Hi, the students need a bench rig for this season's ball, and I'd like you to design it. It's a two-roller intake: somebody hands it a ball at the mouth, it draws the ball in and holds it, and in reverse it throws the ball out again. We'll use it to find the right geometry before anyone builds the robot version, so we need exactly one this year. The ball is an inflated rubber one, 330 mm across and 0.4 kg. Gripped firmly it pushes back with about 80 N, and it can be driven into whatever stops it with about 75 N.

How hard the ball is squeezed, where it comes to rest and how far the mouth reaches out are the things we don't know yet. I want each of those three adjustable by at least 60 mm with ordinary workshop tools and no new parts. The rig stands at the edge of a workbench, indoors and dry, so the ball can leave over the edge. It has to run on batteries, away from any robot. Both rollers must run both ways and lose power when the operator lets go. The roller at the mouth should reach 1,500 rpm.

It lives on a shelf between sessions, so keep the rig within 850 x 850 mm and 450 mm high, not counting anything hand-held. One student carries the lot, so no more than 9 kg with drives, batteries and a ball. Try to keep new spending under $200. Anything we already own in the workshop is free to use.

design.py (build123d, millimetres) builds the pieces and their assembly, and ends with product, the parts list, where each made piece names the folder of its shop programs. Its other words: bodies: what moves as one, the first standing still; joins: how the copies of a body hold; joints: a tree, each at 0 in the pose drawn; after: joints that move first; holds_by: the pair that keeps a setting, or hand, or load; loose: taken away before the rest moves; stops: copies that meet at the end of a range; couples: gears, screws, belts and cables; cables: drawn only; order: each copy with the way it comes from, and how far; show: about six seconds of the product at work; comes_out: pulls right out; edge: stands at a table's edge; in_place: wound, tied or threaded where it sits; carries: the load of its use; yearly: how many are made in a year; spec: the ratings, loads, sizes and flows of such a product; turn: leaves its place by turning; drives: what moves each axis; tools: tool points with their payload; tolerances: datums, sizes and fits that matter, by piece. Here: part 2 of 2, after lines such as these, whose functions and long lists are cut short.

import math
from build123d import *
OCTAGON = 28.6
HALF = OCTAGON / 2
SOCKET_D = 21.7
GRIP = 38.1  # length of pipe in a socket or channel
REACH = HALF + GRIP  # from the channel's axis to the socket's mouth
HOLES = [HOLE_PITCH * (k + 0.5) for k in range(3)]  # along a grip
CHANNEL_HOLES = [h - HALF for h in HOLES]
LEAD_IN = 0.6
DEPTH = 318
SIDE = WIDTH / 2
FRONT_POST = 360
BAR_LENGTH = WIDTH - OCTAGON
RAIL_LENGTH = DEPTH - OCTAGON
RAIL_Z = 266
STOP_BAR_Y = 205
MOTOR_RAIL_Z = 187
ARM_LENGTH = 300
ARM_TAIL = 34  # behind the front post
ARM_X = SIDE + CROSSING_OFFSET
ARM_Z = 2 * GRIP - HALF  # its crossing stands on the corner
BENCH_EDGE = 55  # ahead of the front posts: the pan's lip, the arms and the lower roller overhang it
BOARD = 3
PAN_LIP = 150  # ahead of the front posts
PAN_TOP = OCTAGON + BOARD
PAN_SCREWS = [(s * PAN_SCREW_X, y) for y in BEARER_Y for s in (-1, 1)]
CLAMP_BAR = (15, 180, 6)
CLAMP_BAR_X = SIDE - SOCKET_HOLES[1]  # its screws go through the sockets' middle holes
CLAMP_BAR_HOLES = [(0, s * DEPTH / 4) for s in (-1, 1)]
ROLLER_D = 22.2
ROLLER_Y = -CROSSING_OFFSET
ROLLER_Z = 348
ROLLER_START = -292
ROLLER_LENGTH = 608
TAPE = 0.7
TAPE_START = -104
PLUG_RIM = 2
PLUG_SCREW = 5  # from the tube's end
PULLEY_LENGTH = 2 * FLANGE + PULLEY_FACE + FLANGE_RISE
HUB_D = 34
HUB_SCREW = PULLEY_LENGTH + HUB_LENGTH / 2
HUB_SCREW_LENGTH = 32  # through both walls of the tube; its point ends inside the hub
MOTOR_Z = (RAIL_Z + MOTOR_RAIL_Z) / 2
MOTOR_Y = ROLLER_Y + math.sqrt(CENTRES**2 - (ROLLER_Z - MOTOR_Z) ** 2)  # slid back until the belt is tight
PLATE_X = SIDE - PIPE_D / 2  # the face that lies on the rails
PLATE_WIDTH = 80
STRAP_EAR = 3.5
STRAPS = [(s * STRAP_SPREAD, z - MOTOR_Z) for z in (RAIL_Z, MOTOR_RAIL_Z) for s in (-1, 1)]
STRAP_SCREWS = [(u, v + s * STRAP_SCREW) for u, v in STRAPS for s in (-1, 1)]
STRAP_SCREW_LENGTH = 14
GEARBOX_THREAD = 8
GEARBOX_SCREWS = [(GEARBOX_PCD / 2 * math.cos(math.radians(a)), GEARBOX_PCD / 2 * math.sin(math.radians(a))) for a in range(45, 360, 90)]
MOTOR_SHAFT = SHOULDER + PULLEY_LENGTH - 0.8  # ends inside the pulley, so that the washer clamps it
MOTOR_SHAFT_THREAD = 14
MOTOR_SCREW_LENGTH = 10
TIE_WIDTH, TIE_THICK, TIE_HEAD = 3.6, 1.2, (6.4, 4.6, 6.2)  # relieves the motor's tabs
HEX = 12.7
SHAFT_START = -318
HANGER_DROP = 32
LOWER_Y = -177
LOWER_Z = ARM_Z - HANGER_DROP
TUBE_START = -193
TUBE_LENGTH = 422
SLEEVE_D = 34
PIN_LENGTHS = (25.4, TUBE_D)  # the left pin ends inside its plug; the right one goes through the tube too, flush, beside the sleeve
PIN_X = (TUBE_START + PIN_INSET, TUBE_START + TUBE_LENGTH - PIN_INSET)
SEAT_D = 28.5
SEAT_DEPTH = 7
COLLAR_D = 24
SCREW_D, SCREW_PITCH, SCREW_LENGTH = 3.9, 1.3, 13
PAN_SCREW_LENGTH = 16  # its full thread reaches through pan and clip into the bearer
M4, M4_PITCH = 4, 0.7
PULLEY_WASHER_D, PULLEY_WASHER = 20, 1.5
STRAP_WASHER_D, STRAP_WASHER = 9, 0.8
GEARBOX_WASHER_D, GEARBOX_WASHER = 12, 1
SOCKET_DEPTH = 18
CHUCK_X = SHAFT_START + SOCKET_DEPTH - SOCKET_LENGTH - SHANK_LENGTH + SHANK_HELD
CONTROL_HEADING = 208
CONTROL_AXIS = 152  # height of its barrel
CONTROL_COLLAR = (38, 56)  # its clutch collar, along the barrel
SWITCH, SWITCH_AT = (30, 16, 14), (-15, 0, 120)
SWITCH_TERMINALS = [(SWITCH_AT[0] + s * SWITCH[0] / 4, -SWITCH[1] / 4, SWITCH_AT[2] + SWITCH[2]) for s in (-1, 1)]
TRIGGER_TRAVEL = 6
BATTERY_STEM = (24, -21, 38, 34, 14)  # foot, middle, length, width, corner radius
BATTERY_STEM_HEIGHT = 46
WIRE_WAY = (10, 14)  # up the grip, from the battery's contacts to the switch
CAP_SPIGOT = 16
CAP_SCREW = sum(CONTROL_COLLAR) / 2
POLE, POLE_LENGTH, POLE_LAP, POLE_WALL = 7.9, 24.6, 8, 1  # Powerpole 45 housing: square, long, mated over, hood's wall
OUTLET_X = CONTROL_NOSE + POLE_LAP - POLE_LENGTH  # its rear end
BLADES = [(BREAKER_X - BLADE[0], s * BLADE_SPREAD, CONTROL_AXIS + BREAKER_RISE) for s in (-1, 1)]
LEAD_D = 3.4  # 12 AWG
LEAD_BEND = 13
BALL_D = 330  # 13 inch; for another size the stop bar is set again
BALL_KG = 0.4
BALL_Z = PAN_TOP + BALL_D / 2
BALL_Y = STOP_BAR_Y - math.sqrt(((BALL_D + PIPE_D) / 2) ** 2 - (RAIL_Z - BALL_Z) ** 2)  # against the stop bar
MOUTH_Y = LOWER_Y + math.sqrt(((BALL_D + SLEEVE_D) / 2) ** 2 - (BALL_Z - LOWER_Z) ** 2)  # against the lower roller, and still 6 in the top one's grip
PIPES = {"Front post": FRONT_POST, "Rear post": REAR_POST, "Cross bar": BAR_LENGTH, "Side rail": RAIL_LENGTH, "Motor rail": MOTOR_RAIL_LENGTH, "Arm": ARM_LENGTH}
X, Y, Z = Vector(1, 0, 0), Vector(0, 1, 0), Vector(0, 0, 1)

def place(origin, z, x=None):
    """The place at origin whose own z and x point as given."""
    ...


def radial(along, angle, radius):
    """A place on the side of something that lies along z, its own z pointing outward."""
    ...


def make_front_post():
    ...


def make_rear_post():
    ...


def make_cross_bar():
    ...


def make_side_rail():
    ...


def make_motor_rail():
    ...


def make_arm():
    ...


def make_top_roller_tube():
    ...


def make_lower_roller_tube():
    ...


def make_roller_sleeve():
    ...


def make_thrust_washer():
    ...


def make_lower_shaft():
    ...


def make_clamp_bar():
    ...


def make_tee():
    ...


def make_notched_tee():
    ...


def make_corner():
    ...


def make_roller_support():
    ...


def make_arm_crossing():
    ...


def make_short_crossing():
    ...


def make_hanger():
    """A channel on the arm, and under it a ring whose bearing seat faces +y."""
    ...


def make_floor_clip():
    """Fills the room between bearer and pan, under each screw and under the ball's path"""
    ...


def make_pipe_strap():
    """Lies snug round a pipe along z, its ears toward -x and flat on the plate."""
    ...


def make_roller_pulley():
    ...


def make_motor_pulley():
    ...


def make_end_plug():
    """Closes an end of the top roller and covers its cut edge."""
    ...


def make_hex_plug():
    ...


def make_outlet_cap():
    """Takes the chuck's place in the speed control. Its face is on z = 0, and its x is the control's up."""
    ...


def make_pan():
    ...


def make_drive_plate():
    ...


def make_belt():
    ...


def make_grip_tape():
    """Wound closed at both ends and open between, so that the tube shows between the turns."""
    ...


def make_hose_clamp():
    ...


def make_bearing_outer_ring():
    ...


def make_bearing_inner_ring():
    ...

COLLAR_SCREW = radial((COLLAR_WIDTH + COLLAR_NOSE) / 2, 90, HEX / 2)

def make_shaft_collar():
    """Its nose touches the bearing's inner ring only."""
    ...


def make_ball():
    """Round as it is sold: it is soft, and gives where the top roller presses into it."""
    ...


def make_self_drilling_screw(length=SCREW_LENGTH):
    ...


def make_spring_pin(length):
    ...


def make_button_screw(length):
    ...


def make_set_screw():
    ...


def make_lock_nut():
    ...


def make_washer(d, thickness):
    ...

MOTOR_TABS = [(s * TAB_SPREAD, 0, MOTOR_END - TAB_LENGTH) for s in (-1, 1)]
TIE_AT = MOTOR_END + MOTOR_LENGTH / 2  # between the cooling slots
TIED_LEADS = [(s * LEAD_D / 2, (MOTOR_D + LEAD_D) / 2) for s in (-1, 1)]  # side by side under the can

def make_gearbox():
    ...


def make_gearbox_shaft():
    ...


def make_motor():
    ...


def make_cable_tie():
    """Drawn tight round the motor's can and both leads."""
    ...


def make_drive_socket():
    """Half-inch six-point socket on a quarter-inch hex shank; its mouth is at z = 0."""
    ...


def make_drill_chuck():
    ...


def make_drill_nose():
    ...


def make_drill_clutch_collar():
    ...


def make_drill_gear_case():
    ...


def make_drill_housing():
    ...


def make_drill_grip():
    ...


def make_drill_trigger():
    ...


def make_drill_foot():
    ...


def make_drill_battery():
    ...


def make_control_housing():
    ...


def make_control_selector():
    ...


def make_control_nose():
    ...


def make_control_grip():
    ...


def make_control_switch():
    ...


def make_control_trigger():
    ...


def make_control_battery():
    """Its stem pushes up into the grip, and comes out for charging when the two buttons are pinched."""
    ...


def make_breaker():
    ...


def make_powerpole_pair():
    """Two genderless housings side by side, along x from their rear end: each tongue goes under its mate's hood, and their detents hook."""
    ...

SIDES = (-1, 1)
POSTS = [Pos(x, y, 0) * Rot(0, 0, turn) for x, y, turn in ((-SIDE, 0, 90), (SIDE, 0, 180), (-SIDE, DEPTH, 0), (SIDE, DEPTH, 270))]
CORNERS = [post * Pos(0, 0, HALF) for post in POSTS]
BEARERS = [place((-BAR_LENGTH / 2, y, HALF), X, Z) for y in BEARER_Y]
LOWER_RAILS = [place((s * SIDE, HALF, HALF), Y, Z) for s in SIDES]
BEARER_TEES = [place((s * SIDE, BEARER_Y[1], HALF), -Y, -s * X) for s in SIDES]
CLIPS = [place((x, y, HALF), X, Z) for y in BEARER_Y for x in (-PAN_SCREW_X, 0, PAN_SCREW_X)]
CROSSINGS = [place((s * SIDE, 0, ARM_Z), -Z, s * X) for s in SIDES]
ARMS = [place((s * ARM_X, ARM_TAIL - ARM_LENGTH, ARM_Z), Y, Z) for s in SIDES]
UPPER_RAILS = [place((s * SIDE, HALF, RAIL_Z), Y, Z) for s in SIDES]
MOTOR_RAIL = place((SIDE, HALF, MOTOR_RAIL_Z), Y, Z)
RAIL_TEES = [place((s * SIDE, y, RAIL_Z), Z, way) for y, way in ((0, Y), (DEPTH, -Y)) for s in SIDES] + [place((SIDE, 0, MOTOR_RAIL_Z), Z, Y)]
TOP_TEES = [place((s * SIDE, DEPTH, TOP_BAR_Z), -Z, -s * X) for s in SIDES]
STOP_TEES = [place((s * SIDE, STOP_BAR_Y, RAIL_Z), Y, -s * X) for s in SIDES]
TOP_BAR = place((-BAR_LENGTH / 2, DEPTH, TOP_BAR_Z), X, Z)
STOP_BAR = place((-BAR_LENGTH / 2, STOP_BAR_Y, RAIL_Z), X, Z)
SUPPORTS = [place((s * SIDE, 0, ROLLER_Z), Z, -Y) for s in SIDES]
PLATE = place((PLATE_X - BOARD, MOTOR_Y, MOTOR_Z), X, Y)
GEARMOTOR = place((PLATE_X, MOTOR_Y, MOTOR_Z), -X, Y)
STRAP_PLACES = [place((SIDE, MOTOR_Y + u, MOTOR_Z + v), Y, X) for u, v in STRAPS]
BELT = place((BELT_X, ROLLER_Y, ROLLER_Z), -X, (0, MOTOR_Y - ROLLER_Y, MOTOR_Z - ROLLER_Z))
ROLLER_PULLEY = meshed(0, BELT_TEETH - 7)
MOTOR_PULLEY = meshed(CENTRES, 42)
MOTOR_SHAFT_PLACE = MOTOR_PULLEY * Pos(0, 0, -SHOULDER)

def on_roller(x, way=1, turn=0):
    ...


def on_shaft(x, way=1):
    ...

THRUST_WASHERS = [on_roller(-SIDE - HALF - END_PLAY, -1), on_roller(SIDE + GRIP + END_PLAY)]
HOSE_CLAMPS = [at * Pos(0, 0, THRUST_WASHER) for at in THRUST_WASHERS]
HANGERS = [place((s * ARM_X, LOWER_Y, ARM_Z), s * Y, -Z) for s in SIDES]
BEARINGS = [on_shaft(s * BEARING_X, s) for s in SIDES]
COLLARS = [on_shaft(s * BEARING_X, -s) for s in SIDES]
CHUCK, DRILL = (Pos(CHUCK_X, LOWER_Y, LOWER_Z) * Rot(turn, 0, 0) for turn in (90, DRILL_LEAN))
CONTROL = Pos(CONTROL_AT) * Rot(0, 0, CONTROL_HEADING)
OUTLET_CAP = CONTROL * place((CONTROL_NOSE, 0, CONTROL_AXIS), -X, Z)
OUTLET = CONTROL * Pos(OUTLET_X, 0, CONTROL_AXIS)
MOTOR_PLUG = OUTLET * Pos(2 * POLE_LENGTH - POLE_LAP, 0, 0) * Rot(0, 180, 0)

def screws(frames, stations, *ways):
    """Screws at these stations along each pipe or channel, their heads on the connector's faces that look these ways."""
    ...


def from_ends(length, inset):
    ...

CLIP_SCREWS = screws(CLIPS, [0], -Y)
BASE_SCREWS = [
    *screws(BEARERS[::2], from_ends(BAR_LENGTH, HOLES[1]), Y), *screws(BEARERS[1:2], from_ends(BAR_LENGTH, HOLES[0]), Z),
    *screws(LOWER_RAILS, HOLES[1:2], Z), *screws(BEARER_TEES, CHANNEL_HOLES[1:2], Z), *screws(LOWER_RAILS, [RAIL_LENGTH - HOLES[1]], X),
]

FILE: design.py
POST_SCREWS = [p for at in CORNERS for p in screws([at], CHANNEL_HOLES[1:], Plane(at).y_dir)]
CROSSING_SCREWS = [p for at, hole in zip(CROSSINGS, CHANNEL_HOLES) for p in screws([at], [hole], Y, -Y)]
PAN_SCREW_PLACES = [Pos(x, y, PAN_TOP) for x, y in PAN_SCREWS]
CLAMP_BARS = [Pos(s * CLAMP_BAR_X, DEPTH / 4, OCTAGON) for s in SIDES]
CLAMP_BAR_SCREWS = [at * Pos(x, y, CLAMP_BAR[2]) for at in CLAMP_BARS for x, y in CLAMP_BAR_HOLES]
ARM_SCREWS = [p for at, ways in zip(ARMS, ((Z, -X), (X,))) for p in screws([at], [ARM_LENGTH - ARM_TAIL], *ways)]
RAIL_SCREWS = [*screws(UPPER_RAILS, from_ends(RAIL_LENGTH, HOLES[1]), -Z), *screws([MOTOR_RAIL], HOLES[1:2], -Z)]
TOP_BAR_SCREWS = screws([TOP_BAR], from_ends(BAR_LENGTH, HOLES[1]), Z)
STOP_BAR_SCREWS = screws([STOP_BAR], from_ends(BAR_LENGTH, HOLES[1]), Z)
# The three settings are screwed like the rest. To change one, its screws come out, the channels slide, and the screws drill fresh holes.
HEIGHT_SCREWS = [
    *[p for at in RAIL_TEES for p in screws([at], CHANNEL_HOLES[1:2], at.position.X / SIDE * X)],
    *[p for at, hole in zip(TOP_TEES, CHANNEL_HOLES) for p in screws([at], [hole], -Y)],
    *screws(SUPPORTS, CHANNEL_HOLES[:2], X),
]
STOP_SCREWS = screws(STOP_TEES, CHANNEL_HOLES[1:2], -Z)
HANGER_SCREWS = screws(HANGERS, [0], -X, X)
PULLEY_SCREW = ROLLER_PULLEY * radial(HUB_SCREW, 0, HUB_D / 2 - LEAD_IN)
PLATE_SCREWS, GEARBOX_WASHERS, STRAP_WASHERS = ([PLATE * Pos(*p) * Rot(180, 0, 0) for p in holes] for holes in (STRAPS, GEARBOX_SCREWS, STRAP_SCREWS))
STRAP_NUTS = [PLATE * Pos(*p, BOARD + STRAP_EAR) for p in STRAP_SCREWS]
PLUG_SCREWS = [on_roller(ROLLER_START) * radial(along, 0, ROLLER_D / 2) for along in from_ends(ROLLER_LENGTH, PLUG_SCREW)]
PINS = [place((x, LOWER_Y, LOWER_Z), Y, X) for x in PIN_X]
COLLAR_SCREWS = [at * COLLAR_SCREW * Pos(0, 0, 5) for at in COLLARS]
CAP_SCREW_PLACE = CONTROL * place((CAP_SCREW, 0, CONTROL_AXIS - 24), -Z)

if __name__ == "__main__":
    corner, plain_tee, notched_tee, clip, strap = make_corner(), make_tee(), make_notched_tee(), make_floor_clip(), make_pipe_strap()
    front_post, rear_post, side_rail, cross_bar = make_front_post(), make_rear_post(), make_side_rail(), make_cross_bar()
    arm, support, hanger, powerpoles = make_arm(), make_roller_support(), make_hanger(), make_powerpole_pair()
    end_plug, hex_plug, hose_clamp, collar = make_end_plug(), make_hex_plug(), make_hose_clamp(), make_shaft_collar()
    outer_ring, inner_ring, thrust_washer = make_bearing_outer_ring(), make_bearing_inner_ring(), make_thrust_washer()
    screw, set_screw, nut = make_self_drilling_screw(), make_set_screw(), make_lock_nut()
    strap_washer, gearbox_washer = make_washer(STRAP_WASHER_D, STRAP_WASHER), make_washer(GEARBOX_WASHER_D, GEARBOX_WASHER)
    pan_screw, clamp_bar = make_self_drilling_screw(PAN_SCREW_LENGTH), make_clamp_bar()
    short_screw, long_screw = make_button_screw(MOTOR_SCREW_LENGTH), make_button_screw(STRAP_SCREW_LENGTH)
    assembly = Compound(children=[
        *[at * corner for at in CORNERS],  # Corner
        *[at * cross_bar for at in [TOP_BAR, STOP_BAR, *BEARERS]],  # Cross bar
        *[at * side_rail for at in LOWER_RAILS + UPPER_RAILS],  # Side rail
        *[at * plain_tee for at in BEARER_TEES + TOP_TEES + STOP_TEES],  # Tee
        *[at * front_post for at in POSTS[:2]],  # Front post
        *[at * rear_post for at in POSTS[2:]],  # Rear post
        *[at * clip for at in CLIPS],  # Floor clip
        Pos(0, 0, OCTAGON) * make_pan(),  # Pan-1
        CROSSINGS[0] * make_short_crossing(),  # Short crossing-1
        CROSSINGS[1] * make_arm_crossing(),  # Arm crossing-1
        *[at * arm for at in ARMS],  # Arm
        *[at * screw for at in CLIP_SCREWS],  # Clip screw
        *[at * screw for at in BASE_SCREWS],  # Base screw
        *[at * screw for at in POST_SCREWS],  # Post screw
        *[at * pan_screw for at in PAN_SCREW_PLACES],  # Pan screw
        *[at * clamp_bar for at in CLAMP_BARS],  # Clamp bar
        *[at * pan_screw for at in CLAMP_BAR_SCREWS],  # Clamp bar screw
        *[at * screw for at in ARM_SCREWS],  # Arm screw
        *[at * screw for at in CROSSING_SCREWS],  # Crossing screw
        MOTOR_RAIL * make_motor_rail(),  # Motor rail-1
        *[at * notched_tee for at in RAIL_TEES],  # Notched tee
        *[at * support for at in SUPPORTS],  # Roller support
        *[at * screw for at in RAIL_SCREWS],  # Rail screw
        *[at * screw for at in TOP_BAR_SCREWS],  # Top bar screw
        *[at * screw for at in STOP_BAR_SCREWS],  # Stop bar screw
        *[at * screw for at in HEIGHT_SCREWS],  # Height screw
        *[at * screw for at in STOP_SCREWS],  # Stop screw
        PLATE * make_drive_plate(),  # Drive plate-1
        *[at * strap for at in STRAP_PLACES],  # Pipe strap
        *[at * strap_washer for at in STRAP_WASHERS],  # Strap washer
        *[at * Pos(0, 0, STRAP_WASHER) * long_screw for at in STRAP_WASHERS],  # Strap screw
        *[at * nut for at in STRAP_NUTS],  # Strap nut
        *[at * screw for at in PLATE_SCREWS],  # Plate screw
        GEARMOTOR * make_gearbox(),  # Gearbox-1
        GEARMOTOR * make_motor(),  # Motor-1
        GEARMOTOR * Pos(0, 0, TIE_AT) * make_cable_tie(),  # Cable tie-1
        MOTOR_SHAFT_PLACE * make_gearbox_shaft(),  # Gearbox shaft-1
        *[at * gearbox_washer for at in GEARBOX_WASHERS],  # Gearbox washer
        *[at * Pos(0, 0, GEARBOX_WASHER) * short_screw for at in GEARBOX_WASHERS],  # Gearbox screw, thread lock
        MOTOR_PULLEY * make_motor_pulley(),  # Motor pulley-1
        MOTOR_PULLEY * Pos(0, 0, PULLEY_LENGTH) * make_washer(PULLEY_WASHER_D, PULLEY_WASHER),  # Pulley washer-1
        MOTOR_PULLEY * Pos(0, 0, PULLEY_LENGTH + PULLEY_WASHER) * short_screw,  # Shaft end screw, nylon patch-1
        BELT * make_belt(),  # Timing belt-1
        on_roller(ROLLER_START) * make_top_roller_tube(),  # Top roller tube-1
        on_roller(TAPE_START) * make_grip_tape(),  # Grip tape-1
        ROLLER_PULLEY * make_roller_pulley(),  # Roller pulley-1
        PULLEY_SCREW * make_self_drilling_screw(HUB_SCREW_LENGTH),  # Pulley screw-1
        on_roller(ROLLER_START - PLUG_RIM) * end_plug,  # End plug-1
        on_roller(ROLLER_START + ROLLER_LENGTH + PLUG_RIM, -1) * end_plug,  # End plug-2
        *[at * screw for at in PLUG_SCREWS],  # Plug screw
        *[at * thrust_washer for at in THRUST_WASHERS],  # Thrust washer
        *[at * hose_clamp for at in HOSE_CLAMPS],  # Hose clamp
        *[at * hanger for at in HANGERS],  # Hanger
        *[at * screw for at in HANGER_SCREWS],  # Hanger screw
        *[at * outer_ring for at in BEARINGS],  # Bearing outer ring
        *[at * inner_ring for at in BEARINGS],  # Bearing inner ring
        *[at * collar for at in COLLARS],  # Shaft collar
        *[at * set_screw for at in COLLAR_SCREWS],  # Collar screw, thread lock
        on_shaft(SHAFT_START) * make_lower_shaft(),  # Lower shaft-1
        on_shaft(TUBE_START) * make_lower_roller_tube(),  # Lower roller tube-1
        on_shaft(TUBE_START) * make_roller_sleeve(),  # Roller sleeve-1
        on_shaft(TUBE_START - PLUG_RIM) * hex_plug,  # Hex plug-1
        on_shaft(TUBE_START + TUBE_LENGTH + PLUG_RIM, -1) * hex_plug,  # Hex plug-2
        PINS[0] * make_spring_pin(PIN_LENGTHS[0]),  # Short spring pin-1
        PINS[1] * make_spring_pin(PIN_LENGTHS[1]),  # Spring pin-1
        on_shaft(SHAFT_START + SOCKET_DEPTH, -1) * make_drive_socket(),  # Drive socket-1
        CHUCK * make_drill_chuck(),  # Drill chuck-1
        DRILL * make_drill_nose(),  # Drill nose-1
        DRILL * make_drill_clutch_collar(),  # Drill clutch collar-1
        DRILL * make_drill_gear_case(),  # Drill gear case-1
        DRILL * make_drill_housing(),  # Drill motor housing-1
        DRILL * make_drill_grip(),  # Drill grip-1
        DRILL * make_drill_trigger(),  # Drill trigger-1
        DRILL * make_drill_foot(),  # Drill foot-1
        DRILL * make_drill_battery(),  # Drill battery-1
        CONTROL * make_control_housing(),  # Control housing-1
        CONTROL * make_control_selector(),  # Control selector-1
        CONTROL * make_control_nose(),  # Control nose-1
        CONTROL * make_control_grip(),  # Control grip-1
        CONTROL * make_control_switch(),  # Control trigger switch-1
        CONTROL * make_control_trigger(),  # Control trigger-1
        CONTROL * make_control_battery(),  # Control battery-1
        OUTLET_CAP * make_outlet_cap(),  # Outlet cap-1
        CAP_SCREW_PLACE * screw,  # Cap screw-1
        CONTROL * make_breaker(),  # Circuit breaker-1
        OUTLET * powerpoles,  # Control outlet-1
        MOTOR_PLUG * powerpoles,  # Motor plug-1
        Pos(0, BALL_Y, BALL_Z) * make_ball(),  # Ball-1
    ])


def copies(name, *numbers):
    return [f"{name}-{n}" for n in numbers]


def every(name, places):
    return copies(name, *range(1, len(places) + 1))


def made(name, material, finish):
    return {name: {"folder": name.lower().replace(" ", "_"), "material": material, "finish": finish}}


def unit(bought, parts):
    return {name: {"bought": bought, "material": material, "finish": finish, "grams": grams} for name, (material, finish, grams) in parts.items()}


def tapped(start, end):
    return {"male": False, "d": M4, "pitch": M4_PITCH, "from": list(start), "to": list(end)}


def put(names, way, travel):
    return {"put": [names] if isinstance(names, str) else names, "from": list(way), "travel": travel}


def drive_in(name, places, *numbers):
    """One step for each screw, along its own axis."""
    return [put(f"{name}-{n}", Plane(places[n - 1]).z_dir, 25) for n in numbers or range(1, len(places) + 1)]


def bearer(number, left, right):
    """Cross bars 3 to 5 bear the pan. Each gets its three clips and its two connectors; then the clips are screwed fast."""
    clips = [3 * (number - 3) + k for k in (1, 2, 3)]
    first, middle, last = copies("Floor clip", *clips)
    return [{"put": [f"Cross bar-{number}"]}, put(middle, X, 260), put(first, -X, 60), put(last, X, 60), put(left, -X, 45), put(right, X, 45), *drive_in("Clip screw", CLIP_SCREWS, *clips)]


def self_drilling(length, grams):
    return {"bought": f"self-drilling screw ISO 15481 ST{SCREW_D} x {length}, pan head, cross recess", "material": "steel", "finish": "zinc steel", "grams": grams,
            "threads": [{"male": True, "d": SCREW_D, "pitch": -SCREW_PITCH, "from": [0, 0, 0], "to": [0, 0, -length]}]}


def spring_pin(inches, grams):
    return {"bought": f"slotted spring pin ASME B18.8.2, 5/32 x {inches} in", "material": "spring steel", "finish": "blackened steel", "grams": grams}


GREY, WHITE, BLACK = "#a7a5ac plastic", "#f1f1f4 plastic", "#1d1d1f plastic"
HARDBOARD = "#96694a hardboard"
ANODISED = "#242426 anodised"
GEARMOTOR_NAME = "planetary gear motor 42 mm, 775 motor 12 V 20 A, 0.2 ohm, with suppressor capacitors, 8:1, 1870 rpm, 0.9 N m, 2.2 at peak, 1/2 in hex shaft"
DRILL_NAME = "cordless drill, motor 18 V, 0 to 1500 rpm, 5 N m, planetary gearbox, clutch, three-jaw clamp chuck, reversing trigger, battery 18 V 2.4 Ah"
CONTROL_NAME = "cordless drill body as speed control: shell, grip, clutch collar and reversing trigger switch 45 A"
POWERPOLES = {"bought": "Powerpole plug, two poles, 45 A", "material": "PC", "finish": "#b5203a plastic", "grams": 6}
BEARING_NAME = "flanged ball bearing FR8ZZ, 1/2 in hex bore, 1 1/8 in outside"

pieces = {
    **{k: v for name in PIPES for k, v in made(name, "PVC", "#efe9e2 plastic").items()},
    **made("Corner", "PETG", GREY),
    **made("Tee", "PETG", GREY),
    **made("Notched tee", "PETG", GREY),
    **made("Short crossing", "PETG", GREY),
    **made("Arm crossing", "PETG", WHITE),
    **made("Roller support", "PA12", WHITE),  # printed nylon of any grade will do
    **made("Hanger", "PETG", BLACK),
    **made("Floor clip", "PETG", GREY),
    **made("Pipe strap", "PETG", GREY),
    **made("Roller pulley", "PETG", WHITE),
    **made("Motor pulley", "PETG", WHITE),
    **made("End plug", "PETG", GREY),
    **made("Hex plug", "PETG", BLACK),
    **made("Outlet cap", "PETG", BLACK),
    **made("Thrust washer", "acetal (POM)", WHITE),
    **made("Pan", "MDF", HARDBOARD),
    **made("Drive plate", "MDF", HARDBOARD),
    **made("Clamp bar", "aluminium 6061-T6", "aluminium"),
    **made("Top roller tube", "aluminium 6061-T6", "aluminium"),
    **made("Lower roller tube", "aluminium 6061-T6", "aluminium"),
    **made("Lower shaft", "aluminium 7075-T6", ANODISED),  # half-inch hex shaft stock is sold anodised
    **made("Roller sleeve", "rubber NR", "black rubber"),
    **{f"{use} screw": self_drilling(SCREW_LENGTH, 1.5)
       for use in ("Clip", "Base", "Post", "Crossing", "Arm", "Rail", "Top bar", "Stop bar", "Height", "Stop", "Hanger", "Plate", "Plug", "Cap")},
    "Pan screw": self_drilling(PAN_SCREW_LENGTH, 1.7),
    "Clamp bar screw": self_drilling(PAN_SCREW_LENGTH, 1.7),
    "Pulley screw": self_drilling(HUB_SCREW_LENGTH, 2.8),
    "Short spring pin": spring_pin("1", 1.5),
    "Spring pin": spring_pin("1 1/4", 1.9),
    "Cable tie": {"bought": "cable tie 3.6 x 200, nylon, 180 N", "material": "pa66", "finish": BLACK, "grams": 0.96, "flexible": True},
    "Strap screw": {"bought": f"ISO7380 M4x{STRAP_SCREW_LENGTH}", "finish": "blackened steel"},
    "Strap washer": {"bought": "ISO7089 M4", "finish": "blackened steel"},
    "Strap nut": {"bought": "ISO10511 M4"},
    "Gearbox washer": {"bought": "large or penny washer ISO7093 M4, 12 x 1, zinc steel", "material": "mild steel", "finish": "zinc steel", "grams": 0.77},
    "Gearbox screw, thread lock": {"bought": f"ISO7380 M4x{MOTOR_SCREW_LENGTH}", "finish": "blackened steel"},
    "Shaft end screw, nylon patch": {"bought": f"ISO7380 M4x{MOTOR_SCREW_LENGTH}", "finish": "blackened steel"},  # a liquid lock would crack the pulley
    "Collar screw, thread lock": {"bought": "ISO4026 M4x5"},
    "Pulley washer": {"bought": "fender washer M4, 20 x 1.5", "material": "steel", "finish": "zinc steel", "grams": 3.5},
    "Timing belt": {"bought": "timing belt HTD 5M, 15 wide, endless, 500 long, 100 teeth", "material": "rubber", "finish": "black rubber", "grams": 25, "flexible": True},
    "Grip tape": {"bought": "self-adhesive rubber grip tape, 30 wide", "material": "rubber", "finish": "#4a403e rubber", "grams": 12, "flexible": True},
    "Hose clamp": {"bought": "worm-drive hose clamp, 14 to 27 mm, band 12.7", "material": "stainless steel", "finish": "stainless steel", "grams": 16},
    "Shaft collar": {"bought": "shaft collar, 1/2 in hex bore", "material": "aluminium", "finish": ANODISED, "grams": 6,
                     "threads": [tapped(COLLAR_SCREW.position, (COLLAR_SCREW * Pos(0, 0, (COLLAR_D - HEX) / 2)).position)]},
    "Drive socket": {"bought": "nut driver socket 1/2 in, on a 1/4 in hex shank", "material": "steel", "finish": "chrome", "grams": 45},
    "Control battery": {"bought": "drill battery 10.8 V 2 Ah with protection and thermistor", "material": "ABS", "finish": BLACK, "grams": 200},
    "Control outlet": POWERPOLES,
    "Motor plug": POWERPOLES,
    "Circuit breaker": {"bought": "thermal circuit breaker 20 A 12 V, self-resetting, blade type", "material": "PBT-GF30", "finish": BLACK, "grams": 6},
    "Ball": {"bought": "inflated rubber playground ball, 13 in", "material": "rubber", "finish": "#f4540c plastic", "grams": 1000 * BALL_KG, "prop": True},
    **unit(BEARING_NAME, {"Bearing outer ring": ("steel", "steel", 17), "Bearing inner ring": ("steel", "steel", 8)}),
    **unit(GEARMOTOR_NAME, {"Gearbox": ("steel and aluminium", ANODISED, 220), "Motor": ("steel", "zinc steel", 360), "Gearbox shaft": ("steel C45", "steel", 60)}),
    **unit(DRILL_NAME, {
        "Drill chuck": ("steel", "blackened steel", 300), "Drill clutch collar": ("PA6-GF30", BLACK, 100), "Drill gear case": ("aluminium", "grey paint", 260),
        "Drill nose": ("aluminium", "grey paint", 40),
        "Drill motor housing": ("PA6-GF30", "#f0b310 plastic", 520), "Drill grip": ("PA6-GF30", BLACK, 110), "Drill trigger": ("PA6-GF30", BLACK, 10),
        "Drill foot": ("PA6-GF30", "#f0b310 plastic", 110), "Drill battery": ("ABS", BLACK, 850)}),
    **unit(CONTROL_NAME, {
        "Control housing": ("PA6-GF30", WHITE, 200), "Control selector": ("PA6-GF30", BLACK, 3), "Control nose": ("PA6-GF30", BLACK, 60), "Control grip": ("PA6-GF30", BLACK, 220),
        "Control trigger switch": ("PA6-GF30", BLACK, 7), "Control trigger": ("PA6-GF30", BLACK, 3)}),
}
pieces["Gearbox"]["threads"] = [tapped((x, y, 0), (x, y, -GEARBOX_THREAD)) for x, y in GEARBOX_SCREWS]
pieces["Gearbox shaft"]["threads"] = [tapped((0, 0, MOTOR_SHAFT), (0, 0, MOTOR_SHAFT - MOTOR_SHAFT_THREAD))]

DRILL_BODY = [f"Drill {part}-1" for part in ("nose", "clutch collar", "gear case", "motor housing", "grip", "trigger", "foot", "battery")]
CONTROL_BODY = [f"Control {part}-1" for part in ("housing", "selector", "nose", "grip", "trigger switch", "trigger")]
RAISE = FRONT_POST - ROLLER_Z + HALF  # the supports leave their posts; their screws find pipe up to 14
LOWER = MOTOR_RAIL_Z - HALF - 2 * GRIP  # the motor rail's tee lands on the arm's crossing
STOP_FORWARD = MOTOR_Y + PLATE_WIDTH / 2 - (STOP_BAR_Y - HALF)
STOP_BACK = DEPTH - REACH - (STOP_BAR_Y + GRIP - HALF)
REACH_OUT = ARM_TAIL - ARM_LENGTH - GRIP / 2 - LOWER_Y  # the hangers leave their arms; their screws find pipe up to 83
REACH_IN = -PAN_LIP - SLEEVE_D / 2 - LOWER_Y
UNSCREWED = 360 * (SCREW_LENGTH / SCREW_PITCH + 1)
BALL_OUT = MOUTH_Y - BALL_Y
BALL_OVER = 50  # degrees round the lower roller: over its crest, and away
ROLL_OUT = round(math.degrees(-2 * BALL_OUT / (ROLLER_D / 2 + TAPE)))  # a rolling ball goes half as far as the roller's face
THROW = ROLL_OUT + round(BALL_OVER * (BALL_D + SLEEVE_D) / SLEEVE_D)
SQUEEZE = 80  # newtons as the ball passes under the top roller, pressed in by 25, an estimate for 0.1 bar
PUSH = 75  # newtons as it is driven into the stop bar, an estimate

# Each screw of a setting: the body whose pipe it goes into, and its place
SETTING_SCREWS = {
    copy: (on, at)
    for name, on, places in (("Height screw", "frame", HEIGHT_SCREWS), ("Stop screw", "upper frame", STOP_SCREWS), ("Hanger screw", "frame", HANGER_SCREWS))
    for copy, at in zip(every(name, places), places)
}


def turned(degrees, name=""):
    """The joints of one setting's screws, or of all, turned so far."""
    return {copy.lower(): degrees for copy in SETTING_SCREWS if copy.startswith(name)}


def lead(tab, finish):
    """One core: from a tab of the motor back under its can, through the tie, and in an arch of slack to the plug."""
    (u, _, tip), (tied_u, tied_v) = MOTOR_TABS[tab], TIED_LEADS[tab]
    on_motor = [
        ((u, 0, tip), X),
        (((u + tied_u) / 2, tied_v / 2, tip - LEAD_BEND), -Z),
        ((tied_u, tied_v, tip), -X),
        ((tied_u, tied_v, TIE_AT + TIE_WIDTH), -X),
        ((tied_u, tied_v + LEAD_BEND, TIE_AT + TIE_WIDTH + LEAD_BEND), -Z),
        ((tied_u, tied_v + 2 * LEAD_BEND, TIE_AT + TIE_WIDTH), X),
    ]
    end = (MOTOR_PLUG * Pos(0, (tab - 0.5) * POLE, 0)).position
    into = -Plane(CONTROL).x_dir
    bight = end - 45 * into + (0, 0, 25 + 6 * tab)
    through = [["upper frame", list((GEARMOTOR * Pos(at)).position), list(way)] for at, way in on_motor]
    return {"d": LEAD_D, "finish": finish, "through": through + [["frame", list(bight), [0.3, -0.5, -0.8]], ["frame", list(end), list(into)]]}


def control_lead(finish, *points):
    """A core inside the speed control, through points (place, direction) in the control's coordinates."""
    turn = Rot(0, 0, CONTROL_HEADING)
    return {"d": LEAD_D, "finish": finish, "through": [["frame", list((CONTROL * Pos(at)).position), list((turn * Pos(way)).position)] for at, way in points]}


def to_outlet(side):
    return [((x, side * POLE / 2, CONTROL_AXIS), X) for x in (CONTROL_COLLAR[1] - CAP_SPIGOT, OUTLET_X)]


BIGHT = 11  # radius of the turn from the breaker to the outlet
CONTROL_LEADS = [
    *[control_lead(finish, *[((BATTERY_STEM[1], s * WIRE_WAY[1] / 4, z), Z) for z in (BATTERY_STEM[0] + BATTERY_STEM_HEIGHT, SWITCH_AT[2])])
      for s, finish in zip(SIDES, ("red plastic", "black plastic"))],
    control_lead("red plastic", (SWITCH_TERMINALS[0], Z), (Vector(BLADES[0]) - BIGHT * X, X), (BLADES[0], X)),
    control_lead("red plastic", (BLADES[1], -X), (Vector(BLADES[1]) - BIGHT * (X + Z), -Z), (Vector(BLADES[1]) - 2 * BIGHT * Z, X), *to_outlet(1)),
    control_lead("black plastic", (SWITCH_TERMINALS[1], Z), (Vector(SWITCH_TERMINALS[1]) + LEAD_BEND * (X + Z), X), *to_outlet(-1)),
]

product = {
    "name": "Roller intake rig for cargo balls",
    "yearly": 1,
    "pieces": pieces,
    "bodies": {
        "frame": ["Pan-1"],
        "upper frame": [*copies("Side rail", 3, 4), "Motor rail-1", "Cross bar-1", "Drive plate-1", "Gearbox-1", "Motor-1", "Cable tie-1", "Timing belt-1", *copies("Tee", 3, 4),
                        *every("Notched tee", RAIL_TEES), *every("Roller support", SUPPORTS), *every("Rail screw", RAIL_SCREWS), *every("Top bar screw", TOP_BAR_SCREWS),
                        *every("Pipe strap", STRAPS), *every("Strap screw", STRAP_SCREWS), *every("Strap washer", STRAP_SCREWS), *every("Strap nut", STRAP_SCREWS),
                        *every("Plate screw", STRAPS), *every("Gearbox screw, thread lock", GEARBOX_SCREWS), *every("Gearbox washer", GEARBOX_SCREWS)],
        "stop bar": ["Cross bar-2", *copies("Tee", 5, 6), *every("Stop bar screw", STOP_BAR_SCREWS)],
        "top roller": ["Top roller tube-1", "Grip tape-1", "Roller pulley-1", "Pulley screw-1", *copies("End plug", 1, 2), *every("Plug screw", PLUG_SCREWS),
                       *every("Thrust washer", THRUST_WASHERS), *every("Hose clamp", HOSE_CLAMPS)],
        "drive pulley": ["Gearbox shaft-1", "Motor pulley-1", "Pulley washer-1", "Shaft end screw, nylon patch-1"],
        "hangers": [*every("Hanger", HANGERS), *every("Bearing outer ring", BEARINGS)],
        "drill": DRILL_BODY,
        "drill spindle": ["Drill chuck-1", "Drive socket-1"],
        "lower roller": ["Lower shaft-1", "Lower roller tube-1", "Roller sleeve-1", *copies("Hex plug", 1, 2), "Short spring pin-1", "Spring pin-1",
                         *every("Bearing inner ring", BEARINGS), *every("Shaft collar", COLLARS), *every("Collar screw, thread lock", COLLARS)],
        "control trigger": ["Control trigger-1"],
        "ball": ["Ball-1"],
        **{copy.lower(): [copy] for copy in SETTING_SCREWS},
    },
    "joins": [
        ["Grip tape-1", "Top roller tube-1", "glue"],
        ["Roller sleeve-1", "Lower roller tube-1", "press"],
        ["Drill chuck-1", "Drive socket-1", "clamp"],
        ["Control battery-1", "Control grip-1", "snap"],
        ["Motor plug-1", "Control outlet-1", "snap"],
        ["Control outlet-1", "Outlet cap-1", "glue"],
        ["Circuit breaker-1", "Outlet cap-1", "glue"],
        ["Cable tie-1", "Motor-1", "tie"],
        *[[f"Hose clamp-{n}", "Top roller tube-1", "clamp"] for n in (1, 2)],
        *[[f"Bearing outer ring-{n}", f"Hanger-{n}", "press"] for n in (1, 2)],
        ["Short spring pin-1", "Lower shaft-1", "press"],
        ["Spring pin-1", "Lower shaft-1", "press"],
        ["Spring pin-1", "Lower roller tube-1", "press"],
    ],

    "joints": [
        {"name": "roller height", "type": "slide", "on": "frame", "moves": "upper frame", "at": [SIDE, 0, RAIL_Z], "axis": [0, 0, 1], "range": [-LOWER, RAISE],
         "comes_out": True, "after": turned(UNSCREWED, "Height"), "holds_by": ["Height screw-10", "Roller support-2"]},
        {"name": "stop bar", "type": "slide", "on": "upper frame", "moves": "stop bar", "at": [SIDE, STOP_BAR_Y, RAIL_Z], "axis": [0, 1, 0], "range": [STOP_FORWARD, STOP_BACK],
         "after": turned(UNSCREWED, "Stop"), "holds_by": ["Stop screw-2", "Tee-6"]},
        {"name": "lower roller reach", "type": "slide", "on": "frame", "moves": "hangers", "at": [ARM_X, LOWER_Y, ARM_Z], "axis": [0, 1, 0], "range": [REACH_OUT, REACH_IN],
         "comes_out": True, "after": turned(UNSCREWED, "Hanger"), "holds_by": ["Hanger screw-3", "Hanger-2"]},
        *[{"name": copy.lower(), "type": "screw", "on": on, "moves": copy.lower(), "at": list(at.position), "axis": list(Plane(at).z_dir), "pitch": SCREW_PITCH,
           "range": [0, UNSCREWED], "comes_out": True} for copy, (on, at) in SETTING_SCREWS.items()],
        {"name": "top roller", "type": "hinge", "on": "upper frame", "moves": "top roller", "at": [0, ROLLER_Y, ROLLER_Z], "axis": [1, 0, 0]},
        {"name": "drive pulley", "type": "hinge", "on": "upper frame", "moves": "drive pulley", "at": [PLATE_X, MOTOR_Y, MOTOR_Z], "axis": [1, 0, 0]},
        {"name": "lower roller", "type": "hinge", "on": "hangers", "moves": "lower roller", "at": [0, LOWER_Y, LOWER_Z], "axis": [1, 0, 0]},
        {"name": "drill", "type": "slide", "on": "hangers", "moves": "drill", "at": [SHAFT_START, LOWER_Y, LOWER_Z], "axis": [1, 0, 0], "range": [-SOCKET_DEPTH, 0],
         "comes_out": True, "holds_by": "hand"},
        {"name": "drill spindle", "type": "hinge", "on": "drill", "moves": "drill spindle", "at": [CHUCK_X, LOWER_Y, LOWER_Z], "axis": [1, 0, 0]},
        {"name": "control trigger", "type": "slide", "on": "frame", "moves": "control trigger", "at": list((CONTROL * Pos(SWITCH_AT)).position),
         "axis": list(-Plane(CONTROL).x_dir), "range": [0, TRIGGER_TRAVEL], "holds_by": "hand"},
        {"name": "ball", "type": "turn-slide", "on": "frame", "moves": "ball", "at": [0, LOWER_Y - BALL_OUT, LOWER_Z], "axis": [0, 1, 0], "about": [1, 0, 0],
         "range": {"slide": [BALL_OUT, 0], "turn": [0, BALL_OVER]}, "loose": True},
    ],
    "stops": [
        {"joint": "roller height", "at": -LOWER, "between": ["Notched tee-5", "Arm crossing-1"]},
        {"joint": "stop bar", "at": STOP_FORWARD, "between": ["Tee-6", "Drive plate-1"]},
        {"joint": "stop bar", "at": STOP_BACK, "between": ["Tee-6", "Notched tee-4"]},
        {"joint": "lower roller reach", "at": REACH_IN, "between": ["Roller sleeve-1", "Pan-1"]},
    ],
    "couples": [
        {"follows": "drive pulley", "drive": "top roller", "between": ["Motor pulley-1", "Roller pulley-1"], "belt": "Timing belt-1"},
        {"follows": "drill spindle", "drive": "lower roller", "ratio": 1, "between": ["Drive socket-1", "Lower shaft-1"]},  # a hex coupling
    ],
    "drives": [
        {"joint": "top roller", "by": ["Gearbox-1", "Gearbox shaft-1"], "rated": 1.1, "peak": 2.6, "speed": 8100},
        {"joint": "lower roller", "by": ["Drill nose-1", "Drill chuck-1"], "rated": 3, "peak": 5, "speed": 9000},
    ],
    "tools": [{"on": "Pan-1", "at": [0, BALL_Y, PAN_TOP], "payload_kg": BALL_KG}],
    # Rail 1: 10.8 V, 20 A, from the control's battery through its reversing trigger switch, the 20 A breaker, the Powerpole
    #   outlet and plug, and two 12 AWG leads to the motor of the top roller, and back. Stalled on a full pack it draws
    #   12.6 V / (0.2 + 0.08 ohm) = 45 A, which switch and plug bear, and gives 2.6 N m at the roller until the breaker opens.
    # Rail 2: 18 V, 30 A, from the drill's battery through its reversing trigger to its motor, all inside the drill.
    # There is no brake, encoder or sensor, and no guard but the hangers' round the shaft's ends. A trigger that is let go cuts its drive.
    "cables": [lead(0, "red plastic"), lead(1, "black plastic"), *CONTROL_LEADS],
    "order": [
        *bearer(3, "Corner-1", "Corner-2"),
        put(copies("Side rail", 1, 2), Y, 45),
        {"group": "middle bearer", "steps": bearer(4, "Tee-1", "Tee-2")},
        put("@middle bearer", Y, 180),
        {"group": "rear bearer", "steps": bearer(5, "Corner-3", "Corner-4")},
        put("@rear bearer", Y, 45),
        *drive_in("Base screw", BASE_SCREWS),
        put([*copies("Front post", 1, 2), *copies("Rear post", 1, 2)], Z, 45),
        *drive_in("Post screw", POST_SCREWS),
        put("Pan-1", Z, 400),
        put(every("Pan screw", PAN_SCREWS), Z, 25),
        put(every("Clamp bar", CLAMP_BARS), Z, 400),
        put(every("Clamp bar screw", CLAMP_BAR_SCREWS), Z, 25),
        put(["Short crossing-1", "Arm crossing-1"], Z, 330),
        *drive_in("Crossing screw", CROSSING_SCREWS),
        put(copies("Arm", 1, 2), -Y, 80),
        *drive_in("Arm screw", ARM_SCREWS),
        {"group": "motor rail", "steps": [{"put": ["Notched tee-5"]}, put("Motor rail-1", Y, 45), *drive_in("Rail screw", RAIL_SCREWS, 5)]},
        put("@motor rail", Z, 200),
        {"group": "upper rails", "steps": [
            {"put": ["Cross bar-2"]}, put("Tee-5", -X, 45), put("Tee-6", X, 45), *drive_in("Stop bar screw", STOP_BAR_SCREWS),
            put(copies("Side rail", 3, 4), -Y, 130),
            put(copies("Notched tee", 1, 2), -Y, 45), put(copies("Notched tee", 3, 4), Y, 45),
            *drive_in("Rail screw", RAIL_SCREWS, 1, 2, 3, 4), *drive_in("Stop screw", STOP_SCREWS)]},
        put("@upper rails", Z, 130),
        {"group": "top bar", "steps": [{"put": ["Cross bar-1"]}, put("Tee-3", -X, 45), put("Tee-4", X, 45), *drive_in("Top bar screw", TOP_BAR_SCREWS)]},
        put("@top bar", Z, 70),
        *drive_in("Height screw", HEIGHT_SCREWS, *range(1, 8)),
        {"group": "gearmotor", "steps": [
            {"put": ["Gearbox-1", "Motor-1", "Gearbox shaft-1"]}, put("Drive plate-1", -X, 45),
            put(every("Gearbox washer", GEARBOX_SCREWS), -X, 10), put(every("Gearbox screw, thread lock", GEARBOX_SCREWS), -X, 20),
            put("Motor pulley-1", -X, 30), put("Pulley washer-1", -X, 10), put("Shaft end screw, nylon patch-1", -X, 20), {"put": ["Cable tie-1"], "in_place": "tied"}]},
        put("@gearmotor", -X, 150),
        put(every("Pipe strap", STRAPS), X, 40), put(every("Strap washer", STRAP_SCREWS), -X, 10),
        put(every("Strap screw", STRAP_SCREWS), -X, 25), put(every("Strap nut", STRAP_SCREWS), X, 15),
        {"group": "top roller", "steps": [
            {"put": ["Top roller tube-1"]}, {"put": ["Grip tape-1"], "in_place": "wound"}, put("Roller pulley-1", X, 130), *drive_in("Pulley screw", [PULLEY_SCREW]),
            {"put": ["Timing belt-1"], "in_place": "threaded"},  # endless: it goes over the roller's end now, and over the motor's pulley before the plate is slid back
            put("Roller support-1", -X, 80), put("Roller support-2", X, 80), put("Thrust washer-1", -X, 30), put("Thrust washer-2", X, 30),
            put("Hose clamp-1", -X, 30), put("Hose clamp-2", X, 30), put("End plug-1", -X, 25), put("End plug-2", X, 25), *drive_in("Plug screw", PLUG_SCREWS)]},
        put("@top roller", Z, 40),
        *drive_in("Height screw", HEIGHT_SCREWS, *range(8, 12)),
        *drive_in("Plate screw", PLATE_SCREWS),  # with the belt drawn tight
        {"group": "lower roller", "steps": [
            {"put": ["Lower shaft-1"]}, put("Hex plug-1", -X, 210), put("Short spring pin-1", Y, 35),
            put("Lower roller tube-1", X, 600), put("Hex plug-2", X, 190),
            put("Roller sleeve-1", -X, 600),  # floated on with compressed air, over the plug's chamfer
            put("Spring pin-1", Y, 35),
            put("Shaft collar-1", -X, 120), put("Shaft collar-2", X, 140),
            *[step for n, s in enumerate(SIDES, 1) for step in (
                {"group": f"hanger {n}", "steps": [{"put": [f"Hanger-{n}"]}, put([f"Bearing outer ring-{n}", f"Bearing inner ring-{n}"], -s * X, 15)]},
                put(f"@hanger {n}", s * X, 130))],
            *drive_in("Collar screw, thread lock", COLLAR_SCREWS)]},
        put("@lower roller", -Y, 120),
        *drive_in("Hanger screw", HANGER_SCREWS),
        {"group": "drill", "steps": [{"put": DRILL_BODY + ["Drill chuck-1"]}, put("Drive socket-1", X, 30)]},
        put("@drill", -X, 40),
        {"group": "control", "steps": [
            {"put": CONTROL_BODY},  # the motor's two wires are kept, and crimped to the breaker and the outlet
            {"group": "outlet cap", "steps": [{"put": ["Outlet cap-1"]}, put("Control outlet-1", Plane(CONTROL).x_dir, 20), put("Circuit breaker-1", -Plane(CONTROL).x_dir, 12)]},
            put("@outlet cap", Plane(CONTROL).x_dir, 45), *drive_in("Cap screw", [CAP_SCREW_PLACE]), put("Control battery-1", -Z, 50)]},
        put("@control", Z, 50),
        put("Motor plug-1", Plane(CONTROL).x_dir, 12),
        put("Ball-1", -Y, 500),
    ],
    "show": [
        {"move": {"control trigger": TRIGGER_TRAVEL}, "seconds": 0.2},
        {"move": {"top roller": -ROLL_OUT, "lower roller": ROLL_OUT, "ball.slide": BALL_OUT}, "seconds": 1.2, "steady": True},
        {"move": {"top roller": -THROW, "lower roller": THROW, "ball.turn": BALL_OVER}, "seconds": 0.6, "steady": True},
        {"move": {"top roller": -ROLL_OUT, "lower roller": ROLL_OUT, "ball.turn": 0}, "seconds": 0.6, "steady": True},
        {"move": {"top roller": 0, "lower roller": 0, "ball.slide": 0}, "seconds": 1.2, "steady": True},
        {"move": {"control trigger": 0, **turned(UNSCREWED)}, "seconds": 0.6},
        {"move": {"roller height": 12, "stop bar": 30, "lower roller reach": -45}, "seconds": 0.8},
        {"move": {"roller height": 0, "stop bar": 0, "lower roller reach": 0}, "seconds": 0.8},
        {"move": turned(0), "seconds": 0.6},
    ],
    "edge": [0, -1, BENCH_EDGE],
    "tolerances": {
        "Hanger": {"datums": [[HANGER_DROP / 2, HALF, 0], [SOCKET_D / 2, 0, 0], [HANGER_DROP / 2, 0, GRIP / 2]],
                   "features": [{"at": [HANGER_DROP + SEAT_D / 2, HALF - SEAT_DEPTH / 2, 0], "size": "H7", "position": 0.3, "ra": 1.6}]},
    },
    "carries": [{"on": ["Pan-1"], "newtons": BALL_KG * 9.81 + SQUEEZE}],
    "spec": {
        "grams": 7500,  # an estimate: 3500 for the rig, with gearmotor 600, drills 2300 and 700, and ball 400
        "rpm": 1500,
        "loads": [
            {"on": "Top roller tube-1", "newtons": SQUEEZE, "way": [0, 0, 1], "at": [0, ROLLER_Y, ROLLER_Z]},
            {"on": "Cross bar-2", "newtons": PUSH, "way": [0, 1, 0], "at": [0, STOP_BAR_Y, RAIL_Z]},
        ],
    },
}
